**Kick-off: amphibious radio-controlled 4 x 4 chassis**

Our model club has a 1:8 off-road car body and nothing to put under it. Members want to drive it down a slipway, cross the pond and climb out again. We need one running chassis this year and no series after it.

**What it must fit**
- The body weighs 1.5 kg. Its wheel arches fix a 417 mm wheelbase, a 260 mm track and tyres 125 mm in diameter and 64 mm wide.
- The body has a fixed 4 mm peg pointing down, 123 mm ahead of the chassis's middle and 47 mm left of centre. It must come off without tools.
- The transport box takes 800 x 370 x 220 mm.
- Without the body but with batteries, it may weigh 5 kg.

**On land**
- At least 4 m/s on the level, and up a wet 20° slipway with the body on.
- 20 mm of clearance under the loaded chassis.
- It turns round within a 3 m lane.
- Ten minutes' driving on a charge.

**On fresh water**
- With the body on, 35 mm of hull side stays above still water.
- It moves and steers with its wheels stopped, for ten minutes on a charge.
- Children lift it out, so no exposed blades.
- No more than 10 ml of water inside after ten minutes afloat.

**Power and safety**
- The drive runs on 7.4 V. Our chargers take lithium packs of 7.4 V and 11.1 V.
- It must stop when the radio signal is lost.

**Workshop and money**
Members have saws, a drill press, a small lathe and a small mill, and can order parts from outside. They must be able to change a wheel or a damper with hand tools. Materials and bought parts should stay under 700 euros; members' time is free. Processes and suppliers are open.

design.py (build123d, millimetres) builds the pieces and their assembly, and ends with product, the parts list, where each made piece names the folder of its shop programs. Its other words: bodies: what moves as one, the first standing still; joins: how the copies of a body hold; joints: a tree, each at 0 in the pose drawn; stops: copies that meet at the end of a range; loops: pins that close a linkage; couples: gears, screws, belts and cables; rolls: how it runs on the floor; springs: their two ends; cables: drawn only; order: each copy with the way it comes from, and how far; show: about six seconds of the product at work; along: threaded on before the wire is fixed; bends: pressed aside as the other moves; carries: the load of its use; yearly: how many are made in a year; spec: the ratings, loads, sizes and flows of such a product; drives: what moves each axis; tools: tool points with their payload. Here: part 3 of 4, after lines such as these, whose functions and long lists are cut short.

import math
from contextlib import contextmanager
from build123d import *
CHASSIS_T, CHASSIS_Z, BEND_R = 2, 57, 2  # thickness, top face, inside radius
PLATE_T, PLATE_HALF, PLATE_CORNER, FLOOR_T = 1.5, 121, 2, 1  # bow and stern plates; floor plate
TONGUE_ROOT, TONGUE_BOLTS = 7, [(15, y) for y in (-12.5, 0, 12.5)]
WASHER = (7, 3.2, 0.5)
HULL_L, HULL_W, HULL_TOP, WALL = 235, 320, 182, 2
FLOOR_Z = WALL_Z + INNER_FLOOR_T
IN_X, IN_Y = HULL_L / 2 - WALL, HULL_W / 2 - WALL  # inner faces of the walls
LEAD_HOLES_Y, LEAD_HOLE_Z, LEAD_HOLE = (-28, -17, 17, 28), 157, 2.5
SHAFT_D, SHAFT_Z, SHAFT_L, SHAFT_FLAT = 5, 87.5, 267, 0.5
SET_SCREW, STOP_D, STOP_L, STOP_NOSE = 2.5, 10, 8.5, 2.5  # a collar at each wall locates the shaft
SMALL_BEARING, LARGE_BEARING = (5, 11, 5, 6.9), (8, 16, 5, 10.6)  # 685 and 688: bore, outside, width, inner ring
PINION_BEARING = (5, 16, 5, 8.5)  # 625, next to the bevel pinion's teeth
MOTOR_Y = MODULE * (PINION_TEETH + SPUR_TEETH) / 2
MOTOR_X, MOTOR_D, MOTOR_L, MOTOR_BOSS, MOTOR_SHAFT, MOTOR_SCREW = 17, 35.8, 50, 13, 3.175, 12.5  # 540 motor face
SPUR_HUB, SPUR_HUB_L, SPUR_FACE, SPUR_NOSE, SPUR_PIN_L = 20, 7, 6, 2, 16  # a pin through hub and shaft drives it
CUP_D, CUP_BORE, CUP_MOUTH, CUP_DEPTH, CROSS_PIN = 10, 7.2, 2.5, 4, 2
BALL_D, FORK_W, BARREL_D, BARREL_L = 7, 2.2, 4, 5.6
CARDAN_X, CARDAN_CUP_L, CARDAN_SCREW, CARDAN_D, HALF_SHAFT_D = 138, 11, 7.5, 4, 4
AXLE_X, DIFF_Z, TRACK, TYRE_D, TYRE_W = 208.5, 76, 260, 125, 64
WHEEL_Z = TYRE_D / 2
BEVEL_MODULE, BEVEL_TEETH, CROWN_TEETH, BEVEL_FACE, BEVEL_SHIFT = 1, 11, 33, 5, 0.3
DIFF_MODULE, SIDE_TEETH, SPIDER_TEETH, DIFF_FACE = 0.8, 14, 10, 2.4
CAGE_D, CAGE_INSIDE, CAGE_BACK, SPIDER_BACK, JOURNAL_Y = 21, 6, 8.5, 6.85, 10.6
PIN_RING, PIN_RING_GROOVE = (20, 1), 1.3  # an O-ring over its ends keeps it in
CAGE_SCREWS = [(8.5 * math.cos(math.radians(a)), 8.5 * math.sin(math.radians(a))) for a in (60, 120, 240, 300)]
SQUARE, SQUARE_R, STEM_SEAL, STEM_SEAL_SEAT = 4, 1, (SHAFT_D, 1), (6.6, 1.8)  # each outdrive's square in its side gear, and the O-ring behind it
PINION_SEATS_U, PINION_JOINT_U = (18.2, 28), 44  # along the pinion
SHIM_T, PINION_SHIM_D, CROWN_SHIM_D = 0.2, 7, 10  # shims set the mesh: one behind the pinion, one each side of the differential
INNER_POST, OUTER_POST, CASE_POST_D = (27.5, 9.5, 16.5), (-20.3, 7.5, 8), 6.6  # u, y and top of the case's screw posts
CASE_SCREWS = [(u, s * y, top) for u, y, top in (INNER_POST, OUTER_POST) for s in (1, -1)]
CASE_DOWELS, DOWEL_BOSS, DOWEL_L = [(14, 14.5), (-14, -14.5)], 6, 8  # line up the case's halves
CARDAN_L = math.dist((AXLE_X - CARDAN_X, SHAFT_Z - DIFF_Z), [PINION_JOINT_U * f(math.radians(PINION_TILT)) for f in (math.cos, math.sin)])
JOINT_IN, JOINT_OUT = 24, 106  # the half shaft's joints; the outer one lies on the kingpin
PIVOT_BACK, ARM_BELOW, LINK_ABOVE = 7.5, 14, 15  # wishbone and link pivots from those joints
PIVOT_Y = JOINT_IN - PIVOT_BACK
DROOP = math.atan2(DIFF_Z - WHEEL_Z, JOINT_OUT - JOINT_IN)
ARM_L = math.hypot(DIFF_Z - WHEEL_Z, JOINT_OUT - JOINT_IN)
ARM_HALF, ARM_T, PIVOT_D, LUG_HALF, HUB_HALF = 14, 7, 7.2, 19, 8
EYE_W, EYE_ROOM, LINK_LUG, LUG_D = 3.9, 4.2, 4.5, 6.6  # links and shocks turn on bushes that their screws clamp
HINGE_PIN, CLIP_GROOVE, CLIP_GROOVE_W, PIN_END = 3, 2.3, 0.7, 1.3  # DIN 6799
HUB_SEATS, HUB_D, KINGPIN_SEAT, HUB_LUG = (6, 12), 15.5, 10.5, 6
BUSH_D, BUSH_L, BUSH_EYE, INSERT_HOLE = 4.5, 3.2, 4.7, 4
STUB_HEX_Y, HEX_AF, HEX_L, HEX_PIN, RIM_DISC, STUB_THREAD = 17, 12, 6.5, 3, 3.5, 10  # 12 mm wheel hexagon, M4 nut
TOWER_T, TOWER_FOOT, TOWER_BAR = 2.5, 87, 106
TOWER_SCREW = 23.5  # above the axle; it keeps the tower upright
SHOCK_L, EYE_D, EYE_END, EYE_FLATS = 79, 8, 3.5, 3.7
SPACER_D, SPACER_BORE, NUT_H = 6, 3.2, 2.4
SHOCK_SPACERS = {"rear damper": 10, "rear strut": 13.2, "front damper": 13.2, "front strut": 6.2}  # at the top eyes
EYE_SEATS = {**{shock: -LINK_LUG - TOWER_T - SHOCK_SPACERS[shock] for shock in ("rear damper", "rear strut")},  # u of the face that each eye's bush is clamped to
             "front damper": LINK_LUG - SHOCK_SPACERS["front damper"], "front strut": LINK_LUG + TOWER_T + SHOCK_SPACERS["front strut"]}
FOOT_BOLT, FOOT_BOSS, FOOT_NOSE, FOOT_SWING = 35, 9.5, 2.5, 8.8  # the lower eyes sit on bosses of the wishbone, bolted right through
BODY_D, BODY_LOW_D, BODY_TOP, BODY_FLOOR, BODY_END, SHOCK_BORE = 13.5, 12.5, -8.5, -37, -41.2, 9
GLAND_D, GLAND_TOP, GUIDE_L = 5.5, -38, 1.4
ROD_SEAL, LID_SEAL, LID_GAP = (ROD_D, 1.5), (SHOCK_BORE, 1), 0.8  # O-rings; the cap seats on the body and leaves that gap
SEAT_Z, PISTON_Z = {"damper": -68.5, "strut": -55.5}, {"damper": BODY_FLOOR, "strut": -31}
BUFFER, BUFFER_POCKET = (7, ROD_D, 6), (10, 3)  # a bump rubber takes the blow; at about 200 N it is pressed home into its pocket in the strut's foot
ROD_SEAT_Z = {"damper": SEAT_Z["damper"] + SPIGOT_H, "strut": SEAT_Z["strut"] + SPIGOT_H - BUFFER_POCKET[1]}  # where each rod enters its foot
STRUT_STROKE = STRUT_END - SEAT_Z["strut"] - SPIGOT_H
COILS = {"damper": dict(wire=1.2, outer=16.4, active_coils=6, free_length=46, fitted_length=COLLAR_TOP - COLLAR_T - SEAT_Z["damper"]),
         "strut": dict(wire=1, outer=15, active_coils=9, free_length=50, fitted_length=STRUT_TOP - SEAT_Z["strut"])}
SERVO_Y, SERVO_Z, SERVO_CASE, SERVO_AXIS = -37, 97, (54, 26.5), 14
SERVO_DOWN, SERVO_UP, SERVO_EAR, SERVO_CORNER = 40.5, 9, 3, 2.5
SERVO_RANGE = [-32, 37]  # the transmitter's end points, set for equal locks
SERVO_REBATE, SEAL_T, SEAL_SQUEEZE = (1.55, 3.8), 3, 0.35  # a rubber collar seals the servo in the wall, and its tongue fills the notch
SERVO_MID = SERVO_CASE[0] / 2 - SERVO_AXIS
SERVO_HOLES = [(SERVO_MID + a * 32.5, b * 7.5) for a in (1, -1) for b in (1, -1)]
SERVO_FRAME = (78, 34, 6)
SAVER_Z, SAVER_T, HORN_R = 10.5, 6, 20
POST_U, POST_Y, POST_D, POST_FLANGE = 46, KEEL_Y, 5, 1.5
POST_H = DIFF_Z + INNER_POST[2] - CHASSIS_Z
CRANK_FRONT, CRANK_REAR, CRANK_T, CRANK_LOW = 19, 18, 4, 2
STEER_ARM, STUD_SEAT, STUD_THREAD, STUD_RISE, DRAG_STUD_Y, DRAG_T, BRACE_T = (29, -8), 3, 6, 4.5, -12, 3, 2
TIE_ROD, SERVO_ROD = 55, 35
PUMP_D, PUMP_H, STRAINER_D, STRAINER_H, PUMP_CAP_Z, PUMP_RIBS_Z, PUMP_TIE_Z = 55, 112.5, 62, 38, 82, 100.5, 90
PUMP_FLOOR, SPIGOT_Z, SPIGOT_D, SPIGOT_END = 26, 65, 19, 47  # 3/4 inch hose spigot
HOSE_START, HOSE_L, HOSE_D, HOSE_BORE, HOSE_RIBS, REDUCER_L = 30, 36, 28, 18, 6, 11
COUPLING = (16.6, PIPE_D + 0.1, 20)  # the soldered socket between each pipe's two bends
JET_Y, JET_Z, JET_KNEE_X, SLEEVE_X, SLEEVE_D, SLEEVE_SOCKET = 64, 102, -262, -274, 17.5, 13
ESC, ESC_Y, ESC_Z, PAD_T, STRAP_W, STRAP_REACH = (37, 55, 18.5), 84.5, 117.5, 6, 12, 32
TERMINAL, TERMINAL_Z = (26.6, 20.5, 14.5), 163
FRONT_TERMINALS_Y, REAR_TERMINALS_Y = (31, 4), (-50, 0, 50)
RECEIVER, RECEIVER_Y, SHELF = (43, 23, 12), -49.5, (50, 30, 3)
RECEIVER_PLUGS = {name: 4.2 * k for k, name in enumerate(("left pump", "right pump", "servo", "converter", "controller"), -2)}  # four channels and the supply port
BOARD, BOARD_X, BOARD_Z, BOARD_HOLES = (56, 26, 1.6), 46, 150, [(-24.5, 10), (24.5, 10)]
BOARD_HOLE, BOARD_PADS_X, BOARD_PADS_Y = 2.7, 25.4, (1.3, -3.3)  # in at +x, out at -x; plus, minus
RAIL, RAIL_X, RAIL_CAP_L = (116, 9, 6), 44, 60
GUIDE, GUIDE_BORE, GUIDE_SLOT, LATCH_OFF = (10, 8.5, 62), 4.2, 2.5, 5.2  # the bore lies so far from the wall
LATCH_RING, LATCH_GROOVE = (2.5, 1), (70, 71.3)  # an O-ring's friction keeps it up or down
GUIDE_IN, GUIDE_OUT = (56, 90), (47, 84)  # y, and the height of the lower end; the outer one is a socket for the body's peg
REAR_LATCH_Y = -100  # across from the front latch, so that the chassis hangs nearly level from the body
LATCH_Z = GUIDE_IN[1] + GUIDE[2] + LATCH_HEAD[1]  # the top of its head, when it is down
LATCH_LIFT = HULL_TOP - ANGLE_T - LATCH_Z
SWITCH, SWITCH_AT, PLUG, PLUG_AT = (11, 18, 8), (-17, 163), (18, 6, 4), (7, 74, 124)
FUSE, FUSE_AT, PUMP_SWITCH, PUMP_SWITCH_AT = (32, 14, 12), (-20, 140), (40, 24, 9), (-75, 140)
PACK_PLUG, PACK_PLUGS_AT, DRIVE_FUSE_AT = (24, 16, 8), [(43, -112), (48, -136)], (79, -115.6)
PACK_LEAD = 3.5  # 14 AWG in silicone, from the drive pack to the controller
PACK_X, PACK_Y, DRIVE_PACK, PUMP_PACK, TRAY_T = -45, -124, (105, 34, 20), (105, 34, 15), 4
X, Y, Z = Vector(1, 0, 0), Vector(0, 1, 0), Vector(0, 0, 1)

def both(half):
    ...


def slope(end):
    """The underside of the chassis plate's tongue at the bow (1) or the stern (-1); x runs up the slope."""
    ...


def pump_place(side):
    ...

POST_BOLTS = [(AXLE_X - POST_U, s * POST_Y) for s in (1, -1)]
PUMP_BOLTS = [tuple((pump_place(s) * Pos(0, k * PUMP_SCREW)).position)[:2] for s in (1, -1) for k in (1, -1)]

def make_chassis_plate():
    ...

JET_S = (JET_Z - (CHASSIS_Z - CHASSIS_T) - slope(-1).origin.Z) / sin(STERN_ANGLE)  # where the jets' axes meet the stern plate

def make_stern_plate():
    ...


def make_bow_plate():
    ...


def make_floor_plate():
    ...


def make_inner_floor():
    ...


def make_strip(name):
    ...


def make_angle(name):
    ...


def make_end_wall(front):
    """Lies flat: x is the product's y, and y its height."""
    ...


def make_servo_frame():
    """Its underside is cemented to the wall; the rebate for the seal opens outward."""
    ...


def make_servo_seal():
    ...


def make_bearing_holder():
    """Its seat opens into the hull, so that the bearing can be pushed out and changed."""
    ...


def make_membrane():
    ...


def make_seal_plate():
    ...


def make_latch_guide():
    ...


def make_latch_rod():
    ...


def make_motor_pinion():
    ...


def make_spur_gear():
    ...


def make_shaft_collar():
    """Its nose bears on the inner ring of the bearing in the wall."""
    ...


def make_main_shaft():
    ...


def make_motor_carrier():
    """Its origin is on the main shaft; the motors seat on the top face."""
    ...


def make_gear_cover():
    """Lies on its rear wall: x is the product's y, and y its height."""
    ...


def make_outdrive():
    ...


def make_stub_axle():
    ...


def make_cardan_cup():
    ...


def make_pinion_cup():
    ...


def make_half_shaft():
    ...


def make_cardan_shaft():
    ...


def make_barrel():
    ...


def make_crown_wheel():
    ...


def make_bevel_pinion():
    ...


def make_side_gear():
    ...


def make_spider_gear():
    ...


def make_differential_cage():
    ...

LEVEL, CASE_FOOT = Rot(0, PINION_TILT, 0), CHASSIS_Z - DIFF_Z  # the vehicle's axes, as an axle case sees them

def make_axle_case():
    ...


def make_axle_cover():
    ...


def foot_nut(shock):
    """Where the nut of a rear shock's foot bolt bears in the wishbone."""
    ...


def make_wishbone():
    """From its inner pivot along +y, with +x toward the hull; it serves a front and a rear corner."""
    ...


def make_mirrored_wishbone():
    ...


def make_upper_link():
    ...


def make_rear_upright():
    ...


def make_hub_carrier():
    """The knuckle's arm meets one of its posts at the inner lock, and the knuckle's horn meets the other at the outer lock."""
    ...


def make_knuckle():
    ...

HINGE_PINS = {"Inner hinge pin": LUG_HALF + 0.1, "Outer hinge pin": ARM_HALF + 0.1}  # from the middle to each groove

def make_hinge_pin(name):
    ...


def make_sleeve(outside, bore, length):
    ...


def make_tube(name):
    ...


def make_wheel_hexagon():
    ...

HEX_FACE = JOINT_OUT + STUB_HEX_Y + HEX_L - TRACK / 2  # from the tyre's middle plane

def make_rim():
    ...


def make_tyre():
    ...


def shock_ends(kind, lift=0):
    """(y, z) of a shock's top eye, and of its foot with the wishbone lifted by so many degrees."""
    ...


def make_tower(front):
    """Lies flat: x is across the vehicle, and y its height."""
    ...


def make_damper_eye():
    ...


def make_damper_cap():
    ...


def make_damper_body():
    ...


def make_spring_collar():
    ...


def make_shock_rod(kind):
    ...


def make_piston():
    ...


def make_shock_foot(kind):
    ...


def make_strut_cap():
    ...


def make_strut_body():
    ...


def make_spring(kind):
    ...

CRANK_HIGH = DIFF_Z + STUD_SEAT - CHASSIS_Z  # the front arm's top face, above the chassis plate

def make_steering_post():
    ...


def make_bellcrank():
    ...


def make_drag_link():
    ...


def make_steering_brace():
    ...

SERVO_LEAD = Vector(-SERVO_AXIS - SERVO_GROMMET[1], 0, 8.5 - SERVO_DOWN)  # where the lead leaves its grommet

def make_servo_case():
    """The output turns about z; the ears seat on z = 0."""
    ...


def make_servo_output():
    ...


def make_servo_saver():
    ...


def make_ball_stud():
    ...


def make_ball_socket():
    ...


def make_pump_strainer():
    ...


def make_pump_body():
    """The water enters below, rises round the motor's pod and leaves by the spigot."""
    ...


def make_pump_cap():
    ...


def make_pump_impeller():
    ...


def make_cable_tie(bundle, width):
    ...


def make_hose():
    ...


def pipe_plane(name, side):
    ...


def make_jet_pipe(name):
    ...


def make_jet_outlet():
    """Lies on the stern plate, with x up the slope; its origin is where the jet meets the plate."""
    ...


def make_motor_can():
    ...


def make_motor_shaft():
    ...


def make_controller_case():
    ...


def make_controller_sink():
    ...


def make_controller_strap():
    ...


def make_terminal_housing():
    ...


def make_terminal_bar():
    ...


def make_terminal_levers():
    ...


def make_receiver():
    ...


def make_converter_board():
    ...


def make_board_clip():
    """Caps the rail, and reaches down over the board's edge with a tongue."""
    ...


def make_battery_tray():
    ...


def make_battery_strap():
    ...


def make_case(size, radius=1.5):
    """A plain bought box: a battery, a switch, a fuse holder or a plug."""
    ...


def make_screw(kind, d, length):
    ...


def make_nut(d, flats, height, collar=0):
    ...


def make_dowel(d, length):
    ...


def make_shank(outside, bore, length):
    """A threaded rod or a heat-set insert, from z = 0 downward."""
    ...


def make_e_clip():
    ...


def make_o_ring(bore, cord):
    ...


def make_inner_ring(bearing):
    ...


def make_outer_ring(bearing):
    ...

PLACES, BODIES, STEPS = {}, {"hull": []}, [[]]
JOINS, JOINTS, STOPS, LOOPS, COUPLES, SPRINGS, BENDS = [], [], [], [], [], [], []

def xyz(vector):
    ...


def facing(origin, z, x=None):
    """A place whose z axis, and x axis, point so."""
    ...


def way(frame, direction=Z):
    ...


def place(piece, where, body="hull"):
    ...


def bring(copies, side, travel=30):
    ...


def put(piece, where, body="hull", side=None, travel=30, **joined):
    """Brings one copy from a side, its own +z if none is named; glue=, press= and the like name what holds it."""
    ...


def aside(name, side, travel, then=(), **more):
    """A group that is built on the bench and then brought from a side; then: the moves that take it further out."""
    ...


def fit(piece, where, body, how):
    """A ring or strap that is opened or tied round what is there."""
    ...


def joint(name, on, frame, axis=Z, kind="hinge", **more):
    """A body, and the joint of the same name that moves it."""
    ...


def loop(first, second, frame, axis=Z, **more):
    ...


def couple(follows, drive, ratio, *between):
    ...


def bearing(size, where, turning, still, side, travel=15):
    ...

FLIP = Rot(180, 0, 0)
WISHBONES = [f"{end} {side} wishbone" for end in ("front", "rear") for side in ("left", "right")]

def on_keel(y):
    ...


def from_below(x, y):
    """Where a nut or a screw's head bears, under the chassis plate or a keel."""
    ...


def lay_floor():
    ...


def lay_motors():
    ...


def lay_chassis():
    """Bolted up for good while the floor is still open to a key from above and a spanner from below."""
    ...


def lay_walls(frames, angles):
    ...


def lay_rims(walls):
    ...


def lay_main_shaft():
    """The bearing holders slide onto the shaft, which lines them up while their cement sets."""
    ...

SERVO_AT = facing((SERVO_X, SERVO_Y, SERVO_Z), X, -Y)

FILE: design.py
def lay_servo():
    middle = SERVO_AT * Pos(SERVO_MID, 0)
    with aside("servo frame", X, 15):
        frame = put("Servo frame", middle * Pos(0, 0, -SERVO_FRAME[2]), glue="Front wall-1")
        for x, y in SERVO_HOLES:
            put("Insert M3", SERVO_AT * Pos(x, y), travel=10, press=frame)
    joint("steering", "hull", SERVO_AT, range=SERVO_RANGE, after=dict.fromkeys(WISHBONES, 0))
    with aside("servo", X, 60):  # lead first, its grommet through the notch
        bring([place("Servo", SERVO_AT), place("Servo output", SERVO_AT, "steering")], X)
        fit("Servo seal", middle * Pos(0, 0, -(SERVO_REBATE[1] + SEAL_T) / 2), "hull", "opened")
    for x, y in SERVO_HOLES:
        put("Screw M3x8", SERVO_AT * Pos(x, y, SERVO_EAR))


def lay_jointed_shaft(name, shaft, barrel, length, cups):
    """A shaft with a barrel in each ball. cups: place and body; the pins lie along each cup's x. Returns both ends, for pin_joint."""
    (first, _), (second, _) = cups
    line = facing(first.position, second.position - first.position, way(first, X))
    bodies = [joint(f"{name} barrel {k + 1}", body, where, X) for k, (where, body) in enumerate(cups)]
    joint(name, bodies[0], line, Y)
    put(shaft, line, name)
    barrels = [put(barrel, line * facing((0, 0, z), Y, X), body, travel=10) for body, z in zip(bodies, (0, length))]
    for s in (1, -1):
        loop(name, bodies[1], line * Pos(0, s * BARREL_L / 2, length), Y)
    return list(zip((first, second), bodies, barrels))


def pin_joint(cup_at, body, barrel):
    put("Cross pin", cup_at * facing((-CUP_D / 2, 0, 0), X), body, travel=15, press=barrel)


def cup_screw(cup_at, body):
    put("Set screw M2.5x3", cup_at * facing((0, CUP_D / 2, -CARDAN_SCREW), Y), body, travel=8)


def lay_differential(end, centre):
    across = centre * facing((0, 0, 0), Y, X)
    crown = joint(f"{end} crown wheel", "hull", across)
    sides = [joint(f"{end} side gear {k}", crown, across) for k in (1, 2)]
    with aside(f"{end} differential", Z, 40):
        seal = Pos(0, 0, CAGE_INSIDE + STEM_SEAL_SEAT[1] - STEM_SEAL[1] / 2)
        cage = put("Differential cage", across, crown)
        put("Stem seal", across * FLIP * seal, crown, way(across), 20)
        far = put("Side gear", centre * facing((0, 0, 0), -Y, X), sides[1], way(across), 15)
        spiders = []
        for k, s in enumerate((1, -1)):
            axis = centre * facing((0, 0, 0), s * X, Y)
            body = joint(f"{end} spider {k + 1}", crown, axis)
            spiders.append((body, put("Spider gear", axis, body, way(across), 15)))
        put("Pin 3x20", centre * facing((-10, 0, 0), X), crown, press=cage)
        fit("Pin ring", across, crown, "opened")
        near = put("Side gear", across, sides[0], travel=15)
        with aside(crown, way(across), 15):
            wheel = put("Crown wheel", across, crown)
            put("Stem seal", across * seal, crown, -way(across), 10)
        for x, y in CAGE_SCREWS:
            put("Tapping screw 2.2x9.5", across * Pos(x, y, CAGE_BACK), crown, travel=20)
        for s in (1, -1):
            seat = centre * facing((0, s * JOURNAL_Y, 0), s * Y)
            put("Crown shim", seat * Pos(0, 0, -SHIM_T), crown, travel=15)
            ring, _ = bearing(688, seat, crown, "hull", way(seat))
            JOINS.append([ring, wheel if s > 0 else cage, "press"])
    for body, spider in spiders:
        couple(body, sides[0], -SIDE_TEETH / SPIDER_TEETH, spider, near)
    couple(sides[1], spiders[0][0], SPIDER_TEETH / SIDE_TEETH, far, spiders[0][1])
    return wheel, {1: sides[0], -1: sides[1]}


def lay_pinion(end, case_at, wheel, high):
    """high: the place of the cup on the main shaft. Returns the cardan's end that goes into it."""
    along = case_at * facing((0, 0, 0), X, Y)
    low = along * Pos(0, 0, PINION_JOINT_U)
    body = joint(f"{end} pinion", "hull", low)
    with aside(f"{end} pinion shaft", way(along), 20):
        pinion = put("Bevel pinion", along, body)
        put("Pinion shim", along * Pos(0, 0, PINION_SEATS_U[0] - SHIM_T), body)
        for size, u in zip((625, 685), PINION_SEATS_U):
            ring, _ = bearing(size, along * Pos(0, 0, u), body, "hull", way(along), 25)
            JOINS.append([ring, pinion, "press"])
        with aside(f"{end} cardan", way(along), 15):
            upper, lower = lay_jointed_shaft(f"{end} cardan", "Cardan shaft", "Cardan barrel", CARDAN_L, [(high, "main shaft"), (low, body)])
            put("Pinion cup", low, body, -way(low), 15)
            pin_joint(*lower)
        cup_screw(low, body)
    couple(f"{end} crown wheel", body, -BEVEL_TEETH / CROWN_TEETH, wheel, pinion)
    return upper


def lay_hinge_pin(piece, where, body):
    half = HINGE_PINS[piece]
    put(piece, where, body, travel=2 * half + 10)
    for s in (1, -1):
        groove = where * Pos(0, 0, s * (half + CLIP_GROOVE_W / 2) - 0.3)
        put("E-clip", groove, body, way(groove, -X), 8)


def lay_shock(name, kind, family, top, foot, arm, side):
    """top and foot: the eyes' places, with x along their pivots."""
    at = facing(top.position, top.position - foot.position, way(top, X))
    up, damper = way(at), kind == "damper"
    joint(name, "hull", at, X)
    rod = joint(f"{name} rod", name, at, kind="slide")
    loop(rod, arm, foot, X)
    with aside(name, side, 25):
        body = put(f"{family} body", at, name)
        if damper:
            put("Rod seal", at * Pos(0, 0, GLAND_TOP - ROD_SEAL[1] / 2), name, -up, 10)
            put("Rod guide", at * Pos(0, 0, BODY_END), name, -up, 10, press=body)
            put("Spring collar", at, name, -up, 20, press=body)
        with aside(f"{name} piston", up, 70):
            put(f"{kind.title()} rod", at, rod)
            piston = put("Piston", at * Pos(0, 0, PISTON_Z[kind]), rod, travel=10)
        if damper:
            put("Lid seal", at * Pos(0, 0, BODY_TOP + LID_GAP / 2), name, travel=10)
            put("Damper eye", at, name, travel=10)
            put("Damper cap", at, name, travel=20)
        else:
            put(f"{family} cap", at, name, travel=10, glue=body)
            BENDS.append([put("Bump rubber", at * Pos(0, 0, ROD_SEAT_Z[kind]), rod, -up, 15), body])
        spring = put(f"{family} spring", at * Pos(0, 0, SEAT_Z[kind]), rod if damper else name, -up, 70)
        seat = put(f"{family} foot", at, rod, -up, 10)
    for eye, holder in ((top, "hull"), (foot, arm)):
        put("Eye bush", facing(eye.position - side * EYE_ROOM / 2, side), holder, travel=15)
    ends = [xyz((at * Pos(0, 0, SEAT_Z[kind] + z)).position) for z in (COILS[kind]["fitted_length"], 0)]
    SPRINGS.append({"copy": spring, "from": [name, ends[0]], "to": [rod, ends[1]]})
    return body, piston, seat


def bump_angle(kind):
    """How far a wishbone rises until its strut's bump rubber is pressed home."""
    angle = 0
    for _ in range(20):
        angle += math.dist(*shock_ends(kind, angle)) - (SHOCK_L - STRUT_STROKE)
    return round(angle, 2)


def shock_eyes(axle, s, kind, u):
    return [axle * Pos(u, s * y, z) for y, z in shock_ends(kind)]


def pivot(axle, eye, u, sign):
    """A place on an eye's pivot, at u, with z toward the hull (1) or away from it (-1)."""
    _, y, z = (axle.inverse() * eye).position
    return axle * facing((u, y, z), sign * X)


def lay_rear_shocks(name, axle, s, arm):
    """Both stand behind the tower, each on bolts of its own. Returns the strut's pieces."""
    for kind, family, top_screw, nut in (("damper", "Damper", "M3x20", "Nut"), ("strut", "Yellow strut", "M3x25", "Locknut")):
        shock = f"rear {kind}"
        head = EYE_SEATS[shock] - EYE_ROOM
        top, foot = shock_eyes(axle, s, shock, head + EYE_ROOM / 2)
        put(f"Spacer {SHOCK_SPACERS[shock]}", pivot(axle, top, -LINK_LUG - TOWER_T, -1))
        copies = lay_shock(f"{name} {kind}", kind, family, top, foot, arm, way(axle, -X))
        put(f"Screw {top_screw}", pivot(axle, top, head, -1))
        put(f"{nut} M3", pivot(axle, top, -LINK_LUG, 1), travel=10)  # jams against the tapped tower
        pocket = pivot(axle, foot, foot_nut(shock).origin.X, 1).position
        put("Locknut M3", facing(pocket, way(axle, X), way(axle, (0, s * math.cos(DROOP), -math.sin(DROOP)))), arm, travel=15)
        put(f"Screw M3x{FOOT_BOLT}", pivot(axle, foot, head, -1), arm, travel=40)
    return copies


def lay_front_shocks(name, axle, s, arm):
    """The damper stands ahead of the tower and the strut behind it; they share a bolt at each end. Returns the strut's pieces."""
    ahead, behind = EYE_SEATS["front damper"], EYE_SEATS["front strut"]
    top, foot = shock_eyes(axle, s, "front", ahead - EYE_ROOM / 2)
    put(f"Spacer {SHOCK_SPACERS['front damper']}", pivot(axle, top, LINK_LUG, -1))
    lay_shock(f"{name} damper", "damper", "Damper", top, foot, arm, way(axle, -X))
    top, foot = shock_eyes(axle, s, "front", behind + EYE_ROOM / 2)
    put(f"Spacer {SHOCK_SPACERS['front strut']}", pivot(axle, top, LINK_LUG + TOWER_T, 1))
    copies = lay_shock(f"{name} strut", "strut", "White strut", top, foot, arm, way(axle, X))
    for eye, body in ((top, "hull"), (foot, arm)):
        put(f"Screw M3x{FOOT_BOLT}", pivot(axle, eye, ahead - EYE_ROOM, -1), body, travel=40)
        put("Locknut M3", pivot(axle, eye, behind + EYE_ROOM, 1), body, travel=10)
    return copies


def corner_frame(axle, s):
    """y points outward."""
    return axle * Rot(0, 0, 90 - 90 * s)


def corner_name(end, axle, s):
    return f"{end} {'left' if way(axle, s * Y).Y > 0 else 'right'}"


def lay_corner(end, axle, s, side_gear):
    name, corner, front = corner_name(end, axle, s), corner_frame(axle, s), end == "front"
    out, bump = way(corner, Y), bump_angle("front" if front else "rear strut")
    root, centre = corner * Pos(0, PIVOT_Y, DIFF_Z - ARM_BELOW), corner * Pos(0, JOINT_OUT, WHEEL_Z)
    low, high = (centre * Pos(0, -PIVOT_BACK, z) for z in (-ARM_BELOW, LINK_ABOVE))
    still = {other: 0 for other in (*WISHBONES, "steering") if other != f"{name} wishbone"}
    arm = joint(f"{name} wishbone", "hull", root, X, range=[0, bump], after=still)
    hub = joint(f"{name} hub", arm, low, X)
    loop(f"{name} link", hub, high, X)
    knuckle = joint(f"{name} knuckle", hub, centre) if front else hub
    wheel = joint(f"{name} wheel", knuckle, Pos(centre.position), Y)
    put("Wishbone" if s > 0 else "Mirrored wishbone", root * Rot(-math.degrees(DROOP), 0, 0), arm, out)
    lay_hinge_pin("Inner hinge pin", root * facing((0, 0, 0), X, -Y), "hull")
    inner, outer = axle * facing((0, s * JOINT_IN, DIFF_Z), s * Y, X), axle * facing((0, s * JOINT_OUT, WHEEL_Z), -s * Y, X)
    with aside(f"{name} half shaft", out, 25):
        inboard, outboard = lay_jointed_shaft(f"{name} half shaft", "Half shaft", "Barrel", ARM_L, [(inner, side_gear), (outer, wheel)])
        put("Outdrive", inner, side_gear, -out, 15)
        pin_joint(*inboard)
        stub = put("Stub axle", outer, wheel, out, 15)
        pin_joint(*outboard)
    with aside(f"{name} hub", out, 50):
        housing = put("Knuckle", centre * Rot(0, 90 - 90 * s, 0), knuckle) if front else put("Rear upright", centre, hub)
        put("Bearing shim", centre * facing((0, HUB_SEATS[0] + SMALL_BEARING[2], 0), Y), wheel)
        for y, side in zip(HUB_SEATS, (-out, out)):
            _, ring = bearing(685, centre * facing((0, y, 0), Y), wheel, knuckle, side, 25)
            JOINS.append([ring, housing, "press"])
        if front:
            kingpins = [centre * turn * Pos(0, 0, KINGPIN_SEAT) for turn in (Pos(), FLIP)]
            for seat in kingpins:
                put("Insert M3", seat, knuckle, travel=10, press=housing)
            put("Hub carrier", centre, hub, -out)
            for seat in kingpins:
                put("Pivot bush", seat, knuckle, travel=10)
                put("Screw M3x8", seat * Pos(0, 0, BUSH_L), knuckle, travel=15)
    lay_hinge_pin("Outer hinge pin", low * facing((0, 0, 0), X, Z), arm)
    put("Tapping screw 2.9x16", high * facing((HUB_HALF, 0, 0), X), hub, travel=20)
    hexagon = centre * facing((0, STUB_HEX_Y, 0), Y, Z)
    put("Wheel hexagon", hexagon, wheel)
    put("Cross pin", hexagon * facing((0, -CUP_D / 2, HEX_PIN), Y), wheel, travel=15, press=stub)
    body, piston, seat = (lay_front_shocks if front else lay_rear_shocks)(name, axle, s, arm)
    STOPS.extend([{"joint": arm, "at": 0, "between": [piston, body]}, {"joint": arm, "at": bump, "between": [seat, body]}])


def lay_ball_link(name, rod, length, ends):
    """ends: each ball's place, with z along its stud, and its body."""
    (first, first_body), (second, second_body) = ends
    run = (second.position - first.position).normalized()
    joint(name, first_body, facing(first.position, run), kind="ball")
    loop(name, second_body, second, type="ball")
    put(rod, facing((first.position + second.position + run * length) / 2, run), name)
    for (ball, body), toward in zip(ends, (run, -run)):
        up = way(ball) - toward * way(ball).dot(toward)
        bring([place("Ball stud", ball, body), place("Ball socket", facing(ball.position, up, toward), name)], -toward, 15)


def steering_posts(axle):
    """Each post's place, and the body of its bellcrank."""
    return {s: (axle * Pos(POST_U, s * POST_Y, CHASSIS_Z), f"{corner_name('front', axle, s)} bellcrank") for s in (1, -1)}


def lay_steering(axle):
    """Built on the bench, set down on the chassis plate, and slid back until the saver is on the servo's spline."""
    posts, link = steering_posts(axle).values(), axle * Pos(POST_U + CRANK_REAR, 0, CHASSIS_Z + CRANK_LOW + CRANK_T + 0.1)
    pivots = [(post * Pos(CRANK_REAR, 0, CRANK_LOW + CRANK_T), joint(body, "hull", post)) for post, body in posts]
    (first, first_crank), (second, second_crank) = pivots
    drag = joint("drag link", first_crank, first)
    loop(drag, second_crank, second)
    with aside("steering linkage", X, 4.5, then=(Z * 130,)):
        put("Drag link", link, drag)
        for (post, body), (seat, _) in zip(posts, pivots):
            with aside(body, way(axle, -X), 30):
                put("Steering post", post)
                crank = put("Bellcrank", post, body, travel=40)
                put("Insert M3", seat, body, travel=10, press=crank)
            put("Pivot bush", seat, body)
            put("Screw M3x8", seat * Pos(0, 0, BUSH_L), body)
        with aside("servo link", Z, 30):
            horn = SERVO_AT * Pos(0, HORN_R, SAVER_Z + SAVER_T + STUD_RISE)
            lay_ball_link("servo link", "Servo rod", SERVO_ROD, [(horn, "steering"), (link * Pos(0, DRAG_STUD_Y, DRAG_T + STUD_RISE), drag)])
            put("Servo saver", SERVO_AT, "steering", -X, 15, press="Servo output-1")
    put("Screw M3x8", SERVO_AT * Pos(0, 0, SAVER_Z + SAVER_T), "steering", travel=15)
    for x, y in POST_BOLTS:
        put("Screw M3x10", from_below(x, y))

def lay_tie_rods(axle):
    for s, (post, crank) in steering_posts(axle).items():
        name, arm_end = corner_name("front", axle, s), axle * Pos(STEER_ARM[0], s * (JOINT_OUT + STEER_ARM[1]), WHEEL_Z + STUD_SEAT + STUD_RISE)
        put("Screw M3x8", post * Pos(0, 0, POST_H + BRACE_T))
        with aside(f"{name} tie rod", Z, 10):
            lay_ball_link(f"{name} tie rod", "Tie rod", TIE_ROD, [(post * Pos(-CRANK_FRONT, 0, CRANK_HIGH + STUD_RISE), crank), (arm_end, f"{name} knuckle")])


AXLES = {"rear": Pos(-AXLE_X, 0, 0), "front": Location((AXLE_X, 0, 0), (0, 0, 180))}


def lay_axle(end):
    """Built on the bench. Held tilted, its cardan's ball enters the cup on the main shaft; then it swings down onto the chassis plate."""
    axle, front = AXLES[end], end == "front"
    centre, tower_side = axle * Pos(0, 0, DIFF_Z), 1 if front else -1
    case_at, high = centre * LEVEL.inverse(), centre * facing((AXLE_X - CARDAN_X, 0, SHAFT_Z - DIFF_Z), -X, -Y)
    put("Cardan cup", high, "main shaft", travel=15)
    cup_screw(high, "main shaft")
    with aside(f"{end} axle", way(axle, -X), 8, then=(Z * 130,), turn={"at": xyz(high.position), "axis": xyz(way(axle, Y)), "angle": 15}):
        case = put("Axle case", case_at)
        for u, y in CASE_DOWELS:
            put("Pin 2x8", case_at * Pos(u, y, -DOWEL_L / 2), press=case)
        with aside(f"{end} gears in mesh", way(case_at), 40):
            wheel, side_gears = lay_differential(end, centre)
            upper_joint = lay_pinion(end, case_at, wheel, high)
        put("Axle cover", case_at)
        for u, y, top in CASE_SCREWS[2:]:
            put("Tapping screw 2.9x19", centre * Pos(u, y, top))
        put(f"{end.title()} tower", axle * facing((LINK_LUG if front else -LINK_LUG - TOWER_T, 0, 0), X, Y), side=Z)
        put("Tapping screw 2.9x9.5", pivot(axle, centre * Pos(0, 0, TOWER_SCREW), tower_side * (LINK_LUG + TOWER_T), tower_side), travel=12)
        for s in (1, -1):
            name, root = corner_name(end, axle, s), corner_frame(axle, s) * Pos(0, PIVOT_Y, DIFF_Z + LINK_ABOVE)
            link, along = joint(f"{name} link", "hull", root, X), root * facing((0, 0, 0), X, (0, math.cos(DROOP), -math.sin(DROOP)))
            with aside(link, way(root, Y), 30):
                put("Upper link", along, link)
                for reach, body in ((0, "hull"), (ARM_L, f"{name} hub")):
                    put("Eye bush", along * Pos(reach, 0, -EYE_ROOM / 2), body, travel=8)
            put("Screw M3x16", pivot(axle, root, -tower_side * LINK_LUG, -tower_side), travel=18)
            put("Locknut M3", pivot(axle, root, tower_side * (LINK_LUG + TOWER_T), tower_side), travel=6)
        if front:
            put("Steering brace", centre * Pos(0, 0, INNER_POST[2]))
        for u, y, top in CASE_SCREWS[:2]:
            put("Tapping screw 2.9x19", centre * Pos(u, y, top + BRACE_T * front))
        for s in (1, -1):
            lay_corner(end, axle, s, side_gears[s])
    for u, y, _ in CASE_SCREWS:
        put("Tapping screw 2.9x9.5", axle * from_below(u, y))
    pin_joint(*upper_joint)


def lay_plates():
    under = CHASSIS_Z - CHASSIS_T
    for end, piece in ((1, "Bow plate"), (-1, "Stern plate")):
        face = Pos(0, 0, under) * Location(slope(end))
        put(piece, face * Pos(0, 0, -PLATE_T), side=-way(face))
        for x, y in TONGUE_BOLTS:
            put("Screw M3x8", face * Pos(x, y, -PLATE_T) * FLIP)
        for x, y in TONGUE_BOLTS:
            put("Locknut M3", face * Pos(x, y, CHASSIS_T), travel=8)


def lay_jets():
    stern = Pos(0, 0, CHASSIS_Z - CHASSIS_T) * Location(slope(-1))
    for s, side in ((1, "left"), (-1, "right")):
        pump = pump_place(s)
        spigot, impeller = pump * facing((0, 0, SPIGOT_Z), X), joint(f"{side} pump", "hull", pump)
        with aside(f"{side} jet", Z, 130):
            _, body, cap, _ = bring([*(place(f"Pump {part}", pump) for part in ("strainer", "body", "cap")), place("Pump impeller", pump, impeller)], Z)
            JOINS.append([fit("Cable tie", pump * Pos(0, 0, PUMP_TIE_Z), "hull", "tied"), cap, "tie"])
            hose = put("Hose", spigot * Pos(0, 0, HOSE_START), press=body)
            reducer = put("Reducer", spigot * Pos(0, 0, SPIGOT_END), press=hose)
            with aside(f"{side} pipe", way(spigot), 30):
                seam = Location(pipe_plane("Jet pipe tail", s))
                pipe = put("Jet pipe", Location(pipe_plane("Jet pipe", s)), glue=reducer)
                coupling = put("Pipe coupling", seam * facing((-COUPLING[2] / 2, 0, 0), X), solder=pipe)
                tail = put("Jet pipe tail", seam, side=way(seam, X), solder=coupling)
            outlet = put("Jet outlet", stern * Pos(JET_S, -s * JET_Y), side=-X, glue=tail)
        JOINS.append([outlet, "Stern plate-1", "glue"])
    for x, y in PUMP_BOLTS:
        put("Screw M3x10" if on_keel(y) else "Screw M3x8", from_below(x, y))


def on_front(y, z):
    return facing((IN_X, y, z), -X, -Y)


def on_rear(y, z):
    return facing((-IN_X, y, z), X, Y)


def on_side(s, x, z):
    return facing((x, s * IN_Y, z), -s * Y, s * X)


ESC_AT = on_front(ESC_Y, ESC_Z) * Pos(0, 0, PAD_T)
SHELF_Z = SERVO_Z + SERVO_CASE[1] / 2 + 0.25
RECEIVER_AT = Location((IN_X - SHELF[1] / 2, RECEIVER_Y, SHELF_Z + SHELF[2]), (0, 0, 90))
RAIL_AT = on_side(1, RAIL_X, BOARD_Z + BOARD_HOLES[0][1] + 1.5)
BOARD_AT = on_side(1, BOARD_X, BOARD_Z) * Pos(0, 0, RAIL[2])
TRAY_AT = Pos(PACK_X, PACK_Y, FLOOR_Z)
LAMP_PLUG_AT = Location(PLUG_AT) * Rot(0, 0, 80) * Rot(0, -50, 0)
SERVO_LOOP = [Vector(point) for point in ((91, -6, 99), (90, 4, 105), (88, 6, 118), (86, -2, 139), (89, -15, 160), (98, -28, 162))]  # the slack of its lead


def lay_latch():
    put("Latch guide", Location((HULL_L / 2, *GUIDE_OUT), (0, 0, -90)), side=X, travel=10, glue="Front wall-1")
    for name, e, y, wall, rim in (("front latch", 1, GUIDE_IN[0], "Front wall-1", "Front rim-1"), ("rear latch", -1, REAR_LATCH_Y, "Rear wall-1", "End rim-1")):
        inside = Location((e * IN_X, y, GUIDE_IN[1]), (0, 0, e * 90))
        head = inside * Pos(0, LATCH_OFF, LATCH_Z - GUIDE_IN[1])
        with aside(name, -e * X, 15):
            guide = put("Latch guide", inside, glue=wall)
            with aside(f"{name} rod", Z, GUIDE[2]):
                rod = put("Latch rod", head * FLIP, name)
                ring = fit("Latch ring", head * Pos(0, 0, -sum(LATCH_GROOVE) / 2), name, "opened")
        joint(name, "hull", head, kind="slide", range=[0, LATCH_LIFT], holds_by=[ring, guide])
        STOPS.extend({"joint": name, "at": at, "between": [rod, other]} for at, other in ((0, guide), (LATCH_LIFT, rim)))


def lay_electrics():
    front, upright = "Front wall-1", Rot(0, 0, 90)
    pad = put("Controller pad", on_front(ESC_Y, ESC_Z) * upright, glue=front)
    for s in (1, -1):
        put("Insert M3", ESC_AT * Pos(0, s * STRAP_REACH), travel=10, press=pad)
    controller, _ = bring([place("Speed controller", ESC_AT), place("Heat sink", ESC_AT)], -X)
    JOINS.append([controller, pad, "glue"])
    put("Controller strap", ESC_AT * Pos(0, 0, ESC[2]) * upright)
    for s in (1, -1):
        put("Screw M3x25", ESC_AT * Pos(0, s * STRAP_REACH, ESC[2] + PLATE_T))
    for on_wall, wall, places in ((on_front, front, FRONT_TERMINALS_Y), (on_rear, "Rear wall-1", REAR_TERMINALS_Y)):
        for y in places:
            where = on_wall(y, TERMINAL_Z)
            _, housing, _ = bring([place(part, where) for part in ("Terminal bar", "Terminal", "Terminal levers")], way(where))
            JOINS.append([housing, wall, "glue"])
    put("Switch", on_front(*SWITCH_AT), glue=front)
    shelf = put("Receiver shelf", RECEIVER_AT * Pos(0, 0, -SHELF[2]), side=-X, glue=front)
    put("Receiver", RECEIVER_AT, side=-X, travel=40, glue=shelf)
    for k in (1, 3):
        fit("Lead tie", facing(SERVO_LOOP[k], SERVO_LOOP[k + 1] - SERVO_LOOP[k - 1]), "hull", "tied")
    rail = put("Board rail", RAIL_AT, glue="Side wall-2")
    put("Converter board", BOARD_AT)
    for x, y in BOARD_HOLES:
        put("Tapping screw 2.2x6.5", BOARD_AT * Pos(x, y, BOARD[2]))
    put("Board clip", RAIL_AT * Pos(-4, 0), glue=rail)
    put("Lamp plug", LAMP_PLUG_AT, side=Z, travel=80)
    tray = put("Battery tray", TRAY_AT, travel=130, glue="Inner floor-1")
    put("Drive pack", TRAY_AT * Pos(0, 0, TRAY_T), travel=130)
    pack = put("Pump pack", TRAY_AT * Pos(0, 0, TRAY_T + DRIVE_PACK[2]), travel=130)
    strap = fit("Battery strap", TRAY_AT, "hull", "tied")
    JOINS.extend([strap, copy, "tie"] for copy in (tray, "Drive pack-1", pack))
    for x, y in PACK_PLUGS_AT:
        put("Battery plug", Pos(x, y, FLOOR_Z), travel=130)
    put("Drive fuse", Pos(*DRIVE_FUSE_AT, FLOOR_Z), travel=130, glue="Inner floor-1")
    put("Pump fuse", on_side(-1, *FUSE_AT), travel=15, glue="Side wall-1")
    put("Pump switch", on_side(-1, *PUMP_SWITCH_AT), travel=15, glue="Side wall-1")


def lay_wheels():
    tyres = []
    for end, axle in AXLES.items():
        for s in (1, -1):
            wheel, middle = f"{corner_name(end, axle, s)} wheel", corner_frame(axle, s) * facing((0, TRACK / 2, WHEEL_Z), Y, X)
            with aside(wheel, way(middle), 45):
                rim = put("Rim", middle, wheel)
                tyres.append([wheel, put("Tyre", middle, wheel, -way(middle), 70, glue=rim)])
            put("Locknut M4", middle * Pos(0, 0, HEX_FACE + RIM_DISC), wheel)
    return tyres


FRAMES = lay_floor()
lay_motors()
WALLS = lay_walls(FRAMES, lay_chassis())
lay_main_shaft()
lay_rims(WALLS)
lay_servo()
lay_axle("rear")
lay_steering(AXLES["front"])
lay_axle("front")
lay_tie_rods(AXLES["front"])
lay_plates()
lay_jets()
lay_latch()
lay_electrics()
TYRES = lay_wheels()


# ================================================================ wiring
def cable(d, colour, leaves, arrives, *points):
    """A point of six numbers carries the cable's direction there."""
    spots = [Vector(*tuple(point)[:3]) for point in points]
    ways = [leaves, *(tuple(point)[3:] or after - before for point, before, after in zip(points[1:], spots, spots[2:])), arrives]
    return {"d": d, "finish": f"{colour} plastic", "through": [["hull", xyz(spot), xyz(Vector(along).normalized())] for spot, along in zip(spots, ways)]}


def servo_lead(across, leaves, arrives, *points):
    """Minus, plus and signal, side by side."""
    for k, colour in enumerate(("#5a3020", "#c8281e", "#e8701a")):
        yield cable(1, colour, leaves, arrives, *(Vector(point) + across * (k - 1) for point in points))


def on(frame, *point):
    return (frame * Pos(*point)).position


def controller_port(k):
    return on(ESC_AT, 14, 9 * k, ESC[2] - 3)


def terminal_port(on_wall, y, k):
    """Its ways are counted from the middle toward +y."""
    return on(on_wall(y + 5 * k, TERMINAL_Z), 0, -2, 5)


def below(port, z=TERMINAL_Z - 13, heading=1):
    """Where a lead runs straight under a terminal's way."""
    return port.X, port.Y, z, 0, 0, heading


def receiver_port(name, shift=0):
    return on(RECEIVER_AT, RECEIVER[0] / 2 - 6 + shift, RECEIVER_PLUGS[name], RECEIVER[2] + 12)


def drive_cables():
    plus, minus = FRONT_TERMINALS_Y
    (plug_x, plug_y), half, z = PACK_PLUGS_AT[0], PACK_PLUG[0] / 2, FLOOR_Z + PACK_PLUG[2] / 2
    fuse_in, fuse_out = ((DRIVE_FUSE_AT[0] + x, DRIVE_FUSE_AT[1], z) for x in both(FUSE[0] / 2))
    yield cable(PACK_LEAD, "red", X, X, (plug_x + half, DRIVE_FUSE_AT[1], z), fuse_in)
    for colour, k, s in (("red", 1, -1), ("black", -2, 1)):
        y = plug_y + 3.6 * s
        start = [fuse_out, (104, -112, z, 1, 1, 0), (108, -102, z, 0, 1, 0), (72, -70, z)] if s < 0 else [(plug_x + half, y, z), (72, -91, z, 0, 1, 0), (42, -71, z, -6, 1, 0)]
        yield cable(PACK_LEAD, colour, X, X, on(TRAY_AT, DRIVE_PACK[0] / 2, y - PACK_Y, TRAY_T + DRIVE_PACK[2] / 2), (plug_x - half, y, z))
        yield cable(PACK_LEAD, colour, X, X, *start, (-2 - s, -61 - 2.5 * s, z, -2, 1, 0), (-18 - 2.5 * s, -35, z, 0, 1, 0),
                    (-18 - 2.5 * s, 38, z, 0, 1, 0), (4, 64 + 4 * s, 72), (48, 74 + 8 * s, 90 - 2 * s), controller_port(k))
    for colour, k, y in (("white", 0, plus), ("#2a62c8", -1, minus)):
        for s, k_way in ((1, 2), (-1, -1)):  # two leads a pole, each into the way beside one motor's
            start, port = controller_port(k + 0.2 * s), terminal_port(on_front, y, k_way)
            yield cable(2.4, colour, -X, Z, start, (*start - X * 4, -1, 0, 0), (78, 59, start.Z - 1, 0, -1, 0), (97, port.Y + 4, 122 + 5 * k + 2 * s), below(port, 141), port)
    for colour, y, tag in (("red", plus, 11.8), ("black", minus, -11.8)):
        for s, k in ((1, 1), (-1, 0)):
            port, end = terminal_port(on_front, y, k), Vector(MOTOR_X + MOTOR_L + 5, s * MOTOR_Y + tag, SHAFT_Z + 1.8)
            yield cable(2.4, colour, -Z, -Z, port, below(port, heading=-1), (102, port.Y * 0.7 + end.Y * 0.3, 131 + 2 * s), (79, end.Y * 0.85, 114 + 2 * s), end)


def radio_cables():
    switch, side = on_front(*SWITCH_AT), on(RECEIVER_AT, -RECEIVER[0] / 2, 0, 6)
    yield from servo_lead(Y * 0.9, -X, -Z, controller_port(2), (82, 58, 143), (82, 10, 147), (90, -22, 151), receiver_port("controller"))
    for colour, s in (("red", 1), ("black", -1)):
        yield cable(1.2, colour, Z, -Z, on(ESC_AT, 11 - s, ESC[1] / 2, 13), (97, 72 + s, 164), (96, 50, 176 + s), (101, -2, 179 + s), on(switch, 2 * s, SWITCH[1] / 2, 4))
        pad = BOARD_PADS_Y[s < 0]
        yield cable(1.3, colour, -Y, -Z, on(BOARD_AT, BOARD_PADS_X, pad, BOARD[2]), (73, 132, 154 + 0.7 * s), (80, 70, 156 + 0.7 * s), (81, -2, 156 + 0.7 * s), (91, -28 + s, 152 + s),
                    receiver_port("converter", 1.5 * s))
        yield cable(1.3, colour, -Y, way(LAMP_PLUG_AT, -X), on(BOARD_AT, -BOARD_PADS_X, pad, BOARD[2]), (18, 122 - 4 * s, 153 + 2 * s), on(LAMP_PLUG_AT, PLUG[0] / 2, 1.3 * s, PLUG[2] / 2))
    yield from servo_lead(X, Y, -Z, on(SERVO_AT, *SERVO_LEAD), *SERVO_LOOP, receiver_port("servo"))
    yield cable(1, "white", -Y, -Y, side + X * 6, (111, -82, 134), (113, -84, 168), (111, -93, 178.5))
    yield cable(2.2, "#e05a4a", -Y, -Y, (111, -93, 178.5), (111, -149, 178.5))
    for k, name in enumerate(("left pump", "right pump")):  # behind the receiver and along the right wall
        port, x = receiver_port(name), IN_X - 1.1 - 1.3 * k
        yield from servo_lead(Vector(0, 0.7, -0.7), Z, -Z, port, port + (1, -4, 7 + 2 * k), (x, -47, 138), (x, -55, 124), (x, -74, 118), (112 - 3 * k, -81, 104), (107 - 5 * k, -86, 82),
                              (86 - 4 * k, -138, 84), (60, -153, 110 + 5 * k), (20, -153, 160 + 3 * k), (-50, -153, 166 + 3 * k), on(on_side(-1, *PUMP_SWITCH_AT), 5 * k - 13, PUMP_SWITCH[1] / 2, 4.5))


def pump_cables():
    fuse, switch = on_side(-1, *FUSE_AT), on_side(-1, *PUMP_SWITCH_AT)
    (plug_x, plug_y), half, z = PACK_PLUGS_AT[1], PACK_PLUG[0] / 2, FLOOR_Z + PACK_PLUG[2] / 2
    for colour, s in (("red", 1), ("black", -1)):
        y = plug_y + 3.6 * s
        yield cable(2, colour, X, X, on(TRAY_AT, PUMP_PACK[0] / 2, y - PACK_Y, TRAY_T + DRIVE_PACK[2] + PUMP_PACK[2] / 2), (21, y, 83), (plug_x - half, y, z))
        end = on(fuse, -FUSE[0] / 2, 0, 5) if s > 0 else on(switch, -PUMP_SWITCH[0] / 2, -10, 4.5)
        yield cable(2, colour, X, -X, (plug_x + half, y, z), (74, y - 2, 86), (50, -147 + 3 * s, 122 + 4 * s), end)
    yield cable(2, "red", -X, -X, on(fuse, FUSE[0] / 2, 0, 5), on(switch, -PUMP_SWITCH[0] / 2, 0, 4.5))
    for k, (colour, y) in enumerate(zip(("red", "black", "red"), REAR_TERMINALS_Y)):
        x, z, port = -104.5 + 2.2 * k, 178, terminal_port(on_rear, y, -2)  # they pass inboard of the rear latch
        yield cable(2, colour, Z, Z, on(switch, 14 - 5 * k, PUMP_SWITCH[1] / 2, 4.5), (-99 + 3 * k, -150, 172), (x, -130, z, 0, 1, 0), (x, y - 36, z, 0, 1, 0),
                    (-106, y - 26, 165, 0, 0, -1), (-106, y - 26, 150, 0, 0, -1), (-108, y - 18, 141.5), below(port), port)
    for s in (1, -1):
        pump = pump_place(s)
        for j, (colour, y, k) in enumerate((("#5a3020", s * REAR_TERMINALS_Y[2], -s), ("black", 0, s))):
            hole, port = s * LEAD_HOLES_Y[3 - j], terminal_port(on_rear, y, k)
            yield cable(2, colour, way(pump, -X), Z, on(pump, -PUMP_D / 2 - 4.2, s * (2.2 * j - 1.1), PUMP_RIBS_Z + 4), (-120.5, s * (62 - 2.4 * j), 151, 0, 0, -1), (-124, s * (59 - 2.4 * j), 124),
                        (-126 - 2 * j, s * (40 - 4 * j), 112 - 3 * j), (-133, hole, 140), (-121, hole, LEAD_HOLE_Z, 1, 0, 0), (-112, hole, LEAD_HOLE_Z, 1, 0, 0),
                        (-100, hole, 142, 0, 0, -1), (-100, hole, 126, 0, 0, -1), (-105, (hole + port.Y) / 2, 117), below(port, 126), port)


def placed(name, piece):
    return [where * piece for where in PLACES[name]]


if __name__ == "__main__":
    assembly = Compound(children=[
        *placed("Chassis plate", make_chassis_plate()),  # Chassis plate
        *placed("Floor plate", make_floor_plate()),  # Floor plate
        *placed("Bow plate", make_bow_plate()),  # Bow plate
        *placed("Stern plate", make_stern_plate()),  # Stern plate
        *placed("Inner floor", make_inner_floor()),  # Inner floor
        *placed("Side frame", make_strip("Side frame")),  # Side frame
        *placed("End frame", make_strip("End frame")),  # End frame
        *placed("Levelling bar", make_strip("Levelling bar")),  # Levelling bar
        *placed("Carrier bar", make_strip("Carrier bar")),  # Carrier bar
        *placed("Side wall", make_strip("Side wall")),  # Side wall
        *placed("Cover foot", make_strip("Cover foot")),  # Cover foot
        *placed("Controller pad", make_strip("Controller pad")),  # Controller pad
        *placed("Receiver shelf", make_strip("Receiver shelf")),  # Receiver shelf
        *placed("Board rail", make_strip("Board rail")),  # Board rail
        *placed("Side base angle", make_angle("Side base angle")),  # Side base angle
        *placed("End base angle", make_angle("End base angle")),  # End base angle
        *placed("Corner angle", make_angle("Corner angle")),  # Corner angle
        *placed("Side rim", make_angle("Side rim")),  # Side rim
        *placed("End rim", make_angle("End rim")),  # End rim
        *placed("Front rim", make_angle("Front rim")),  # Front rim
        *placed("Left keel", make_angle("Left keel")),  # Left keel
        *placed("Right keel", make_angle("Right keel")),  # Right keel
        *placed("Front wall", make_end_wall(True)),  # Front wall
        *placed("Rear wall", make_end_wall(False)),  # Rear wall
        *placed("Servo frame", make_servo_frame()),  # Servo frame
        *placed("Servo seal", make_servo_seal()),  # Servo seal
        *placed("Bearing holder", make_bearing_holder()),  # Bearing holder
        *placed("Membrane", make_membrane()),  # Membrane
        *placed("Seal plate", make_seal_plate()),  # Seal plate
        *placed("Latch guide", make_latch_guide()),  # Latch guide
        *placed("Latch rod", make_latch_rod()),  # Latch rod
        *placed("Motor carrier", make_motor_carrier()),  # Motor carrier
        *placed("Motor", make_motor_can()),  # Motor
        *placed("Motor shaft", make_motor_shaft()),  # Motor shaft
        *placed("Motor pinion", make_motor_pinion()),  # Motor pinion
        *placed("Spur gear", make_spur_gear()),  # Spur gear
        *placed("Main shaft", make_main_shaft()),  # Main shaft
        *placed("Shaft collar", make_shaft_collar()),  # Shaft collar
        *placed("Gear cover", make_gear_cover()),  # Gear cover
        *placed("Cardan cup", make_cardan_cup()),  # Cardan cup
        *placed("Pinion cup", make_pinion_cup()),  # Pinion cup
        *placed("Cardan shaft", make_cardan_shaft()),  # Cardan shaft
        *placed("Barrel", make_barrel()),  # Barrel
        *placed("Cardan barrel", make_barrel()),  # Cardan barrel
        *placed("Axle case", make_axle_case()),  # Axle case
        *placed("Axle cover", make_axle_cover()),  # Axle cover
        *placed("Bevel pinion", make_bevel_pinion()),  # Bevel pinion
        *placed("Crown wheel", make_crown_wheel()),  # Crown wheel
        *placed("Differential cage", make_differential_cage()),  # Differential cage
        *placed("Side gear", make_side_gear()),  # Side gear
        *placed("Spider gear", make_spider_gear()),  # Spider gear
        *placed("Outdrive", make_outdrive()),  # Outdrive
        *placed("Half shaft", make_half_shaft()),  # Half shaft
        *placed("Stub axle", make_stub_axle()),  # Stub axle
        *placed("Wheel hexagon", make_wheel_hexagon()),  # Wheel hexagon
        *placed("Rim", make_rim()),  # Rim
        *placed("Tyre", make_tyre()),  # Tyre
        *placed("Wishbone", make_wishbone()),  # Wishbone
        *placed("Mirrored wishbone", make_mirrored_wishbone()),  # Mirrored wishbone
        *placed("Upper link", make_upper_link()),  # Upper link
        *placed("Rear upright", make_rear_upright()),  # Rear upright
        *placed("Hub carrier", make_hub_carrier()),  # Hub carrier
        *placed("Knuckle", make_knuckle()),  # Knuckle
        *placed("Inner hinge pin", make_hinge_pin("Inner hinge pin")),  # Inner hinge pin
        *placed("Outer hinge pin", make_hinge_pin("Outer hinge pin")),  # Outer hinge pin
        *placed("Rear tower", make_tower(False)),  # Rear tower
        *placed("Front tower", make_tower(True)),  # Front tower
        *placed("Spacer 6.2", make_tube("Spacer 6.2")),  # Spacer 6.2
        *placed("Spacer 10", make_tube("Spacer 10")),  # Spacer 10
        *placed("Spacer 13.2", make_tube("Spacer 13.2")),  # Spacer 13.2
        *placed("Pivot bush", make_tube("Pivot bush")),  # Pivot bush
        *placed("Eye bush", make_tube("Eye bush")),  # Eye bush
        *placed("Bearing shim", make_tube("Bearing shim")),  # Bearing shim
        *placed("Rod guide", make_tube("Rod guide")),  # Rod guide
        *placed("Reducer", make_tube("Reducer")),  # Reducer
        *placed("Damper eye", make_damper_eye()),  # Damper eye
        *placed("Damper cap", make_damper_cap()),  # Damper cap
        *placed("Damper body", make_damper_body()),  # Damper body
        *placed("Spring collar", make_spring_collar()),  # Spring collar
        *placed("Damper spring", make_spring("damper")),  # Damper spring
        *placed("Damper rod", make_shock_rod("damper")),  # Damper rod
        *placed("Damper foot", make_shock_foot("damper")),  # Damper foot
        *placed("Strut rod", make_shock_rod("strut")),  # Strut rod
        *placed("Yellow strut foot", make_shock_foot("strut")),  # Yellow strut foot
        *placed("White strut foot", make_shock_foot("strut")),  # White strut foot
        *placed("Piston", make_piston()),  # Piston
        *placed("Yellow strut cap", make_strut_cap()),  # Yellow strut cap
        *placed("Yellow strut body", make_strut_body()),  # Yellow strut body
        *placed("Yellow strut spring", make_spring("strut")),  # Yellow strut spring
        *placed("White strut cap", make_strut_cap()),  # White strut cap
        *placed("White strut body", make_strut_body()),  # White strut body
        *placed("White strut spring", make_spring("strut")),  # White strut spring
        *placed("Steering post", make_steering_post()),  # Steering post
        *placed("Bellcrank", make_bellcrank()),  # Bellcrank
        *placed("Drag link", make_drag_link()),  # Drag link
        *placed("Steering brace", make_steering_brace()),  # Steering brace
        *placed("Servo", make_servo_case()),  # Servo
        *placed("Servo output", make_servo_output()),  # Servo output
        *placed("Servo saver", make_servo_saver()),  # Servo saver
        *placed("Ball stud", make_ball_stud()),  # Ball stud
        *placed("Ball socket", make_ball_socket()),  # Ball socket
        *placed("Tie rod", make_shank(3, 0, TIE_ROD)),  # Tie rod
        *placed("Servo rod", make_shank(3, 0, SERVO_ROD)),  # Servo rod
        *placed("Pump strainer", make_pump_strainer()),  # Pump strainer
        *placed("Pump body", make_pump_body()),  # Pump body
        *placed("Pump cap", make_pump_cap()),  # Pump cap
        *placed("Pump impeller", make_pump_impeller()),  # Pump impeller
        *placed("Cable tie", make_cable_tie(PUMP_D + 0.6, 3.6)),  # Cable tie
        *placed("Lead tie", make_cable_tie(3.2, 2.5)),  # Lead tie
        *placed("Hose", make_hose()),  # Hose
        *placed("Jet pipe", make_jet_pipe("Jet pipe")),  # Jet pipe
        *placed("Jet pipe tail", make_jet_pipe("Jet pipe tail")),  # Jet pipe tail
        *placed("Pipe coupling", make_sleeve(*COUPLING)),  # Pipe coupling
        *placed("Jet outlet", make_jet_outlet()),  # Jet outlet
        *placed("Speed controller", make_controller_case()),  # Speed controller
        *placed("Heat sink", make_controller_sink()),  # Heat sink
        *placed("Controller strap", make_controller_strap()),  # Controller strap
        *placed("Terminal bar", make_terminal_bar()),  # Terminal bar
        *placed("Terminal", make_terminal_housing()),  # Terminal
        *placed("Terminal levers", make_terminal_levers()),  # Terminal levers
        *placed("Switch", make_case(SWITCH)),  # Switch
        *placed("Receiver", make_receiver()),  # Receiver
        *placed("Converter board", make_converter_board()),  # Converter board
        *placed("Board clip", make_board_clip()),  # Board clip
        *placed("Lamp plug", make_case(PLUG, 0.8)),  # Lamp plug
        *placed("Battery tray", make_battery_tray()),  # Battery tray
        *placed("Drive pack", make_case(DRIVE_PACK)),  # Drive pack
        *placed("Pump pack", make_case(PUMP_PACK)),  # Pump pack
        *placed("Battery strap", make_battery_strap()),  # Battery strap
        *placed("Battery plug", make_case(PACK_PLUG)),  # Battery plug
        *placed("Drive fuse", make_case(FUSE)),  # Drive fuse
        *placed("Pump fuse", make_case(FUSE)),  # Pump fuse
        *placed("Pump switch", make_case(PUMP_SWITCH)),  # Pump switch
        *placed("Inner ring 685", make_inner_ring(SMALL_BEARING)),  # Inner ring 685
        *placed("Outer ring 685", make_outer_ring(SMALL_BEARING)),  # Outer ring 685
        *placed("Inner ring 688", make_inner_ring(LARGE_BEARING)),  # Inner ring 688
        *placed("Outer ring 688", make_outer_ring(LARGE_BEARING)),  # Outer ring 688
        *placed("Inner ring 625", make_inner_ring(PINION_BEARING)),  # Inner ring 625
        *placed("Outer ring 625", make_outer_ring(PINION_BEARING)),  # Outer ring 625
        *placed("Pinion shim", make_sleeve(PINION_SHIM_D, SHAFT_D + 0.05, SHIM_T)),  # Pinion shim
        *placed("Crown shim", make_sleeve(CROWN_SHIM_D, LARGE_BEARING[0] + 0.05, SHIM_T)),  # Crown shim
        *placed("Screw M3x8", make_screw("ISO7380", 3, 8)),  # Screw M3x8
        *placed("Screw M3x10", make_screw("ISO7380", 3, 10)),  # Screw M3x10
        *placed("Screw M3x14", make_screw("ISO7380", 3, 14)),  # Screw M3x14
        *placed("Screw M3x16", make_screw("ISO7380", 3, 16)),  # Screw M3x16
        *placed("Screw M3x20", make_screw("ISO7380", 3, 20)),  # Screw M3x20
        *placed("Screw M3x25", make_screw("ISO7380", 3, 25)),  # Screw M3x25
        *placed("Screw M3x35", make_screw("ISO7380", 3, 35)),  # Screw M3x35
        *placed("Set screw M2.5x3", make_screw("ISO4026", SET_SCREW, 3)),  # Set screw M2.5x3
        *placed("Tapping screw 2.2x6.5", make_screw("TAPPING", 2.2, 6.5)),  # Tapping screw 2.2x6.5
        *placed("Tapping screw 2.2x9.5", make_screw("TAPPING", 2.2, 9.5)),  # Tapping screw 2.2x9.5
        *placed("Tapping screw 2.9x9.5", make_screw("TAPPING", 2.9, 9.5)),  # Tapping screw 2.9x9.5
        *placed("Tapping screw 2.9x16", make_screw("TAPPING", 2.9, 16)),  # Tapping screw 2.9x16
        *placed("Tapping screw 2.9x19", make_screw("TAPPING", 2.9, 19)),  # Tapping screw 2.9x19
        *placed("Nut M3", make_nut(3, 5.5, NUT_H)),  # Nut M3
        *placed("Locknut M3", make_nut(3, 5.5, NUT_H, 1.6)),  # Locknut M3
        *placed("Locknut M4", make_nut(4, 7, 3.2, 1.8)),  # Locknut M4
        *placed("Cross pin", make_dowel(CROSS_PIN, CUP_D)),  # Cross pin
        *placed("Spur pin", make_dowel(CROSS_PIN, SPUR_PIN_L)),  # Spur pin
        *placed("Pin 2x8", make_dowel(CROSS_PIN, DOWEL_L)),  # Pin 2x8
        *placed("Pin 3x20", make_dowel(3, 20)),  # Pin 3x20
        *placed("Insert M3", make_shank(INSERT_HOLE, 3, 4)),  # Insert M3
        *placed("E-clip", make_e_clip()),  # E-clip
        *placed("Sealing washer", make_sleeve(*WASHER)),  # Sealing washer
        *placed("Rod seal", make_o_ring(*ROD_SEAL)),  # Rod seal
        *placed("Lid seal", make_o_ring(*LID_SEAL)),  # Lid seal
        *placed("Pin ring", make_o_ring(*PIN_RING)),  # Pin ring
        *placed("Stem seal", make_o_ring(*STEM_SEAL)),  # Stem seal
        *placed("Latch ring", make_o_ring(*LATCH_RING)),  # Latch ring
        *placed("Bump rubber", make_sleeve(*BUFFER)),  # Bump rubber
    ])


def made(material, finish, *names, **more):
    return {name: {"folder": name.lower().replace(" ", "_").replace(".", "_"), "material": material, "finish": finish, **more} for name in names}


def bought(name, material, finish, grams, **more):
    return {"bought": name, "material": material, "finish": finish, "grams": grams, **more}
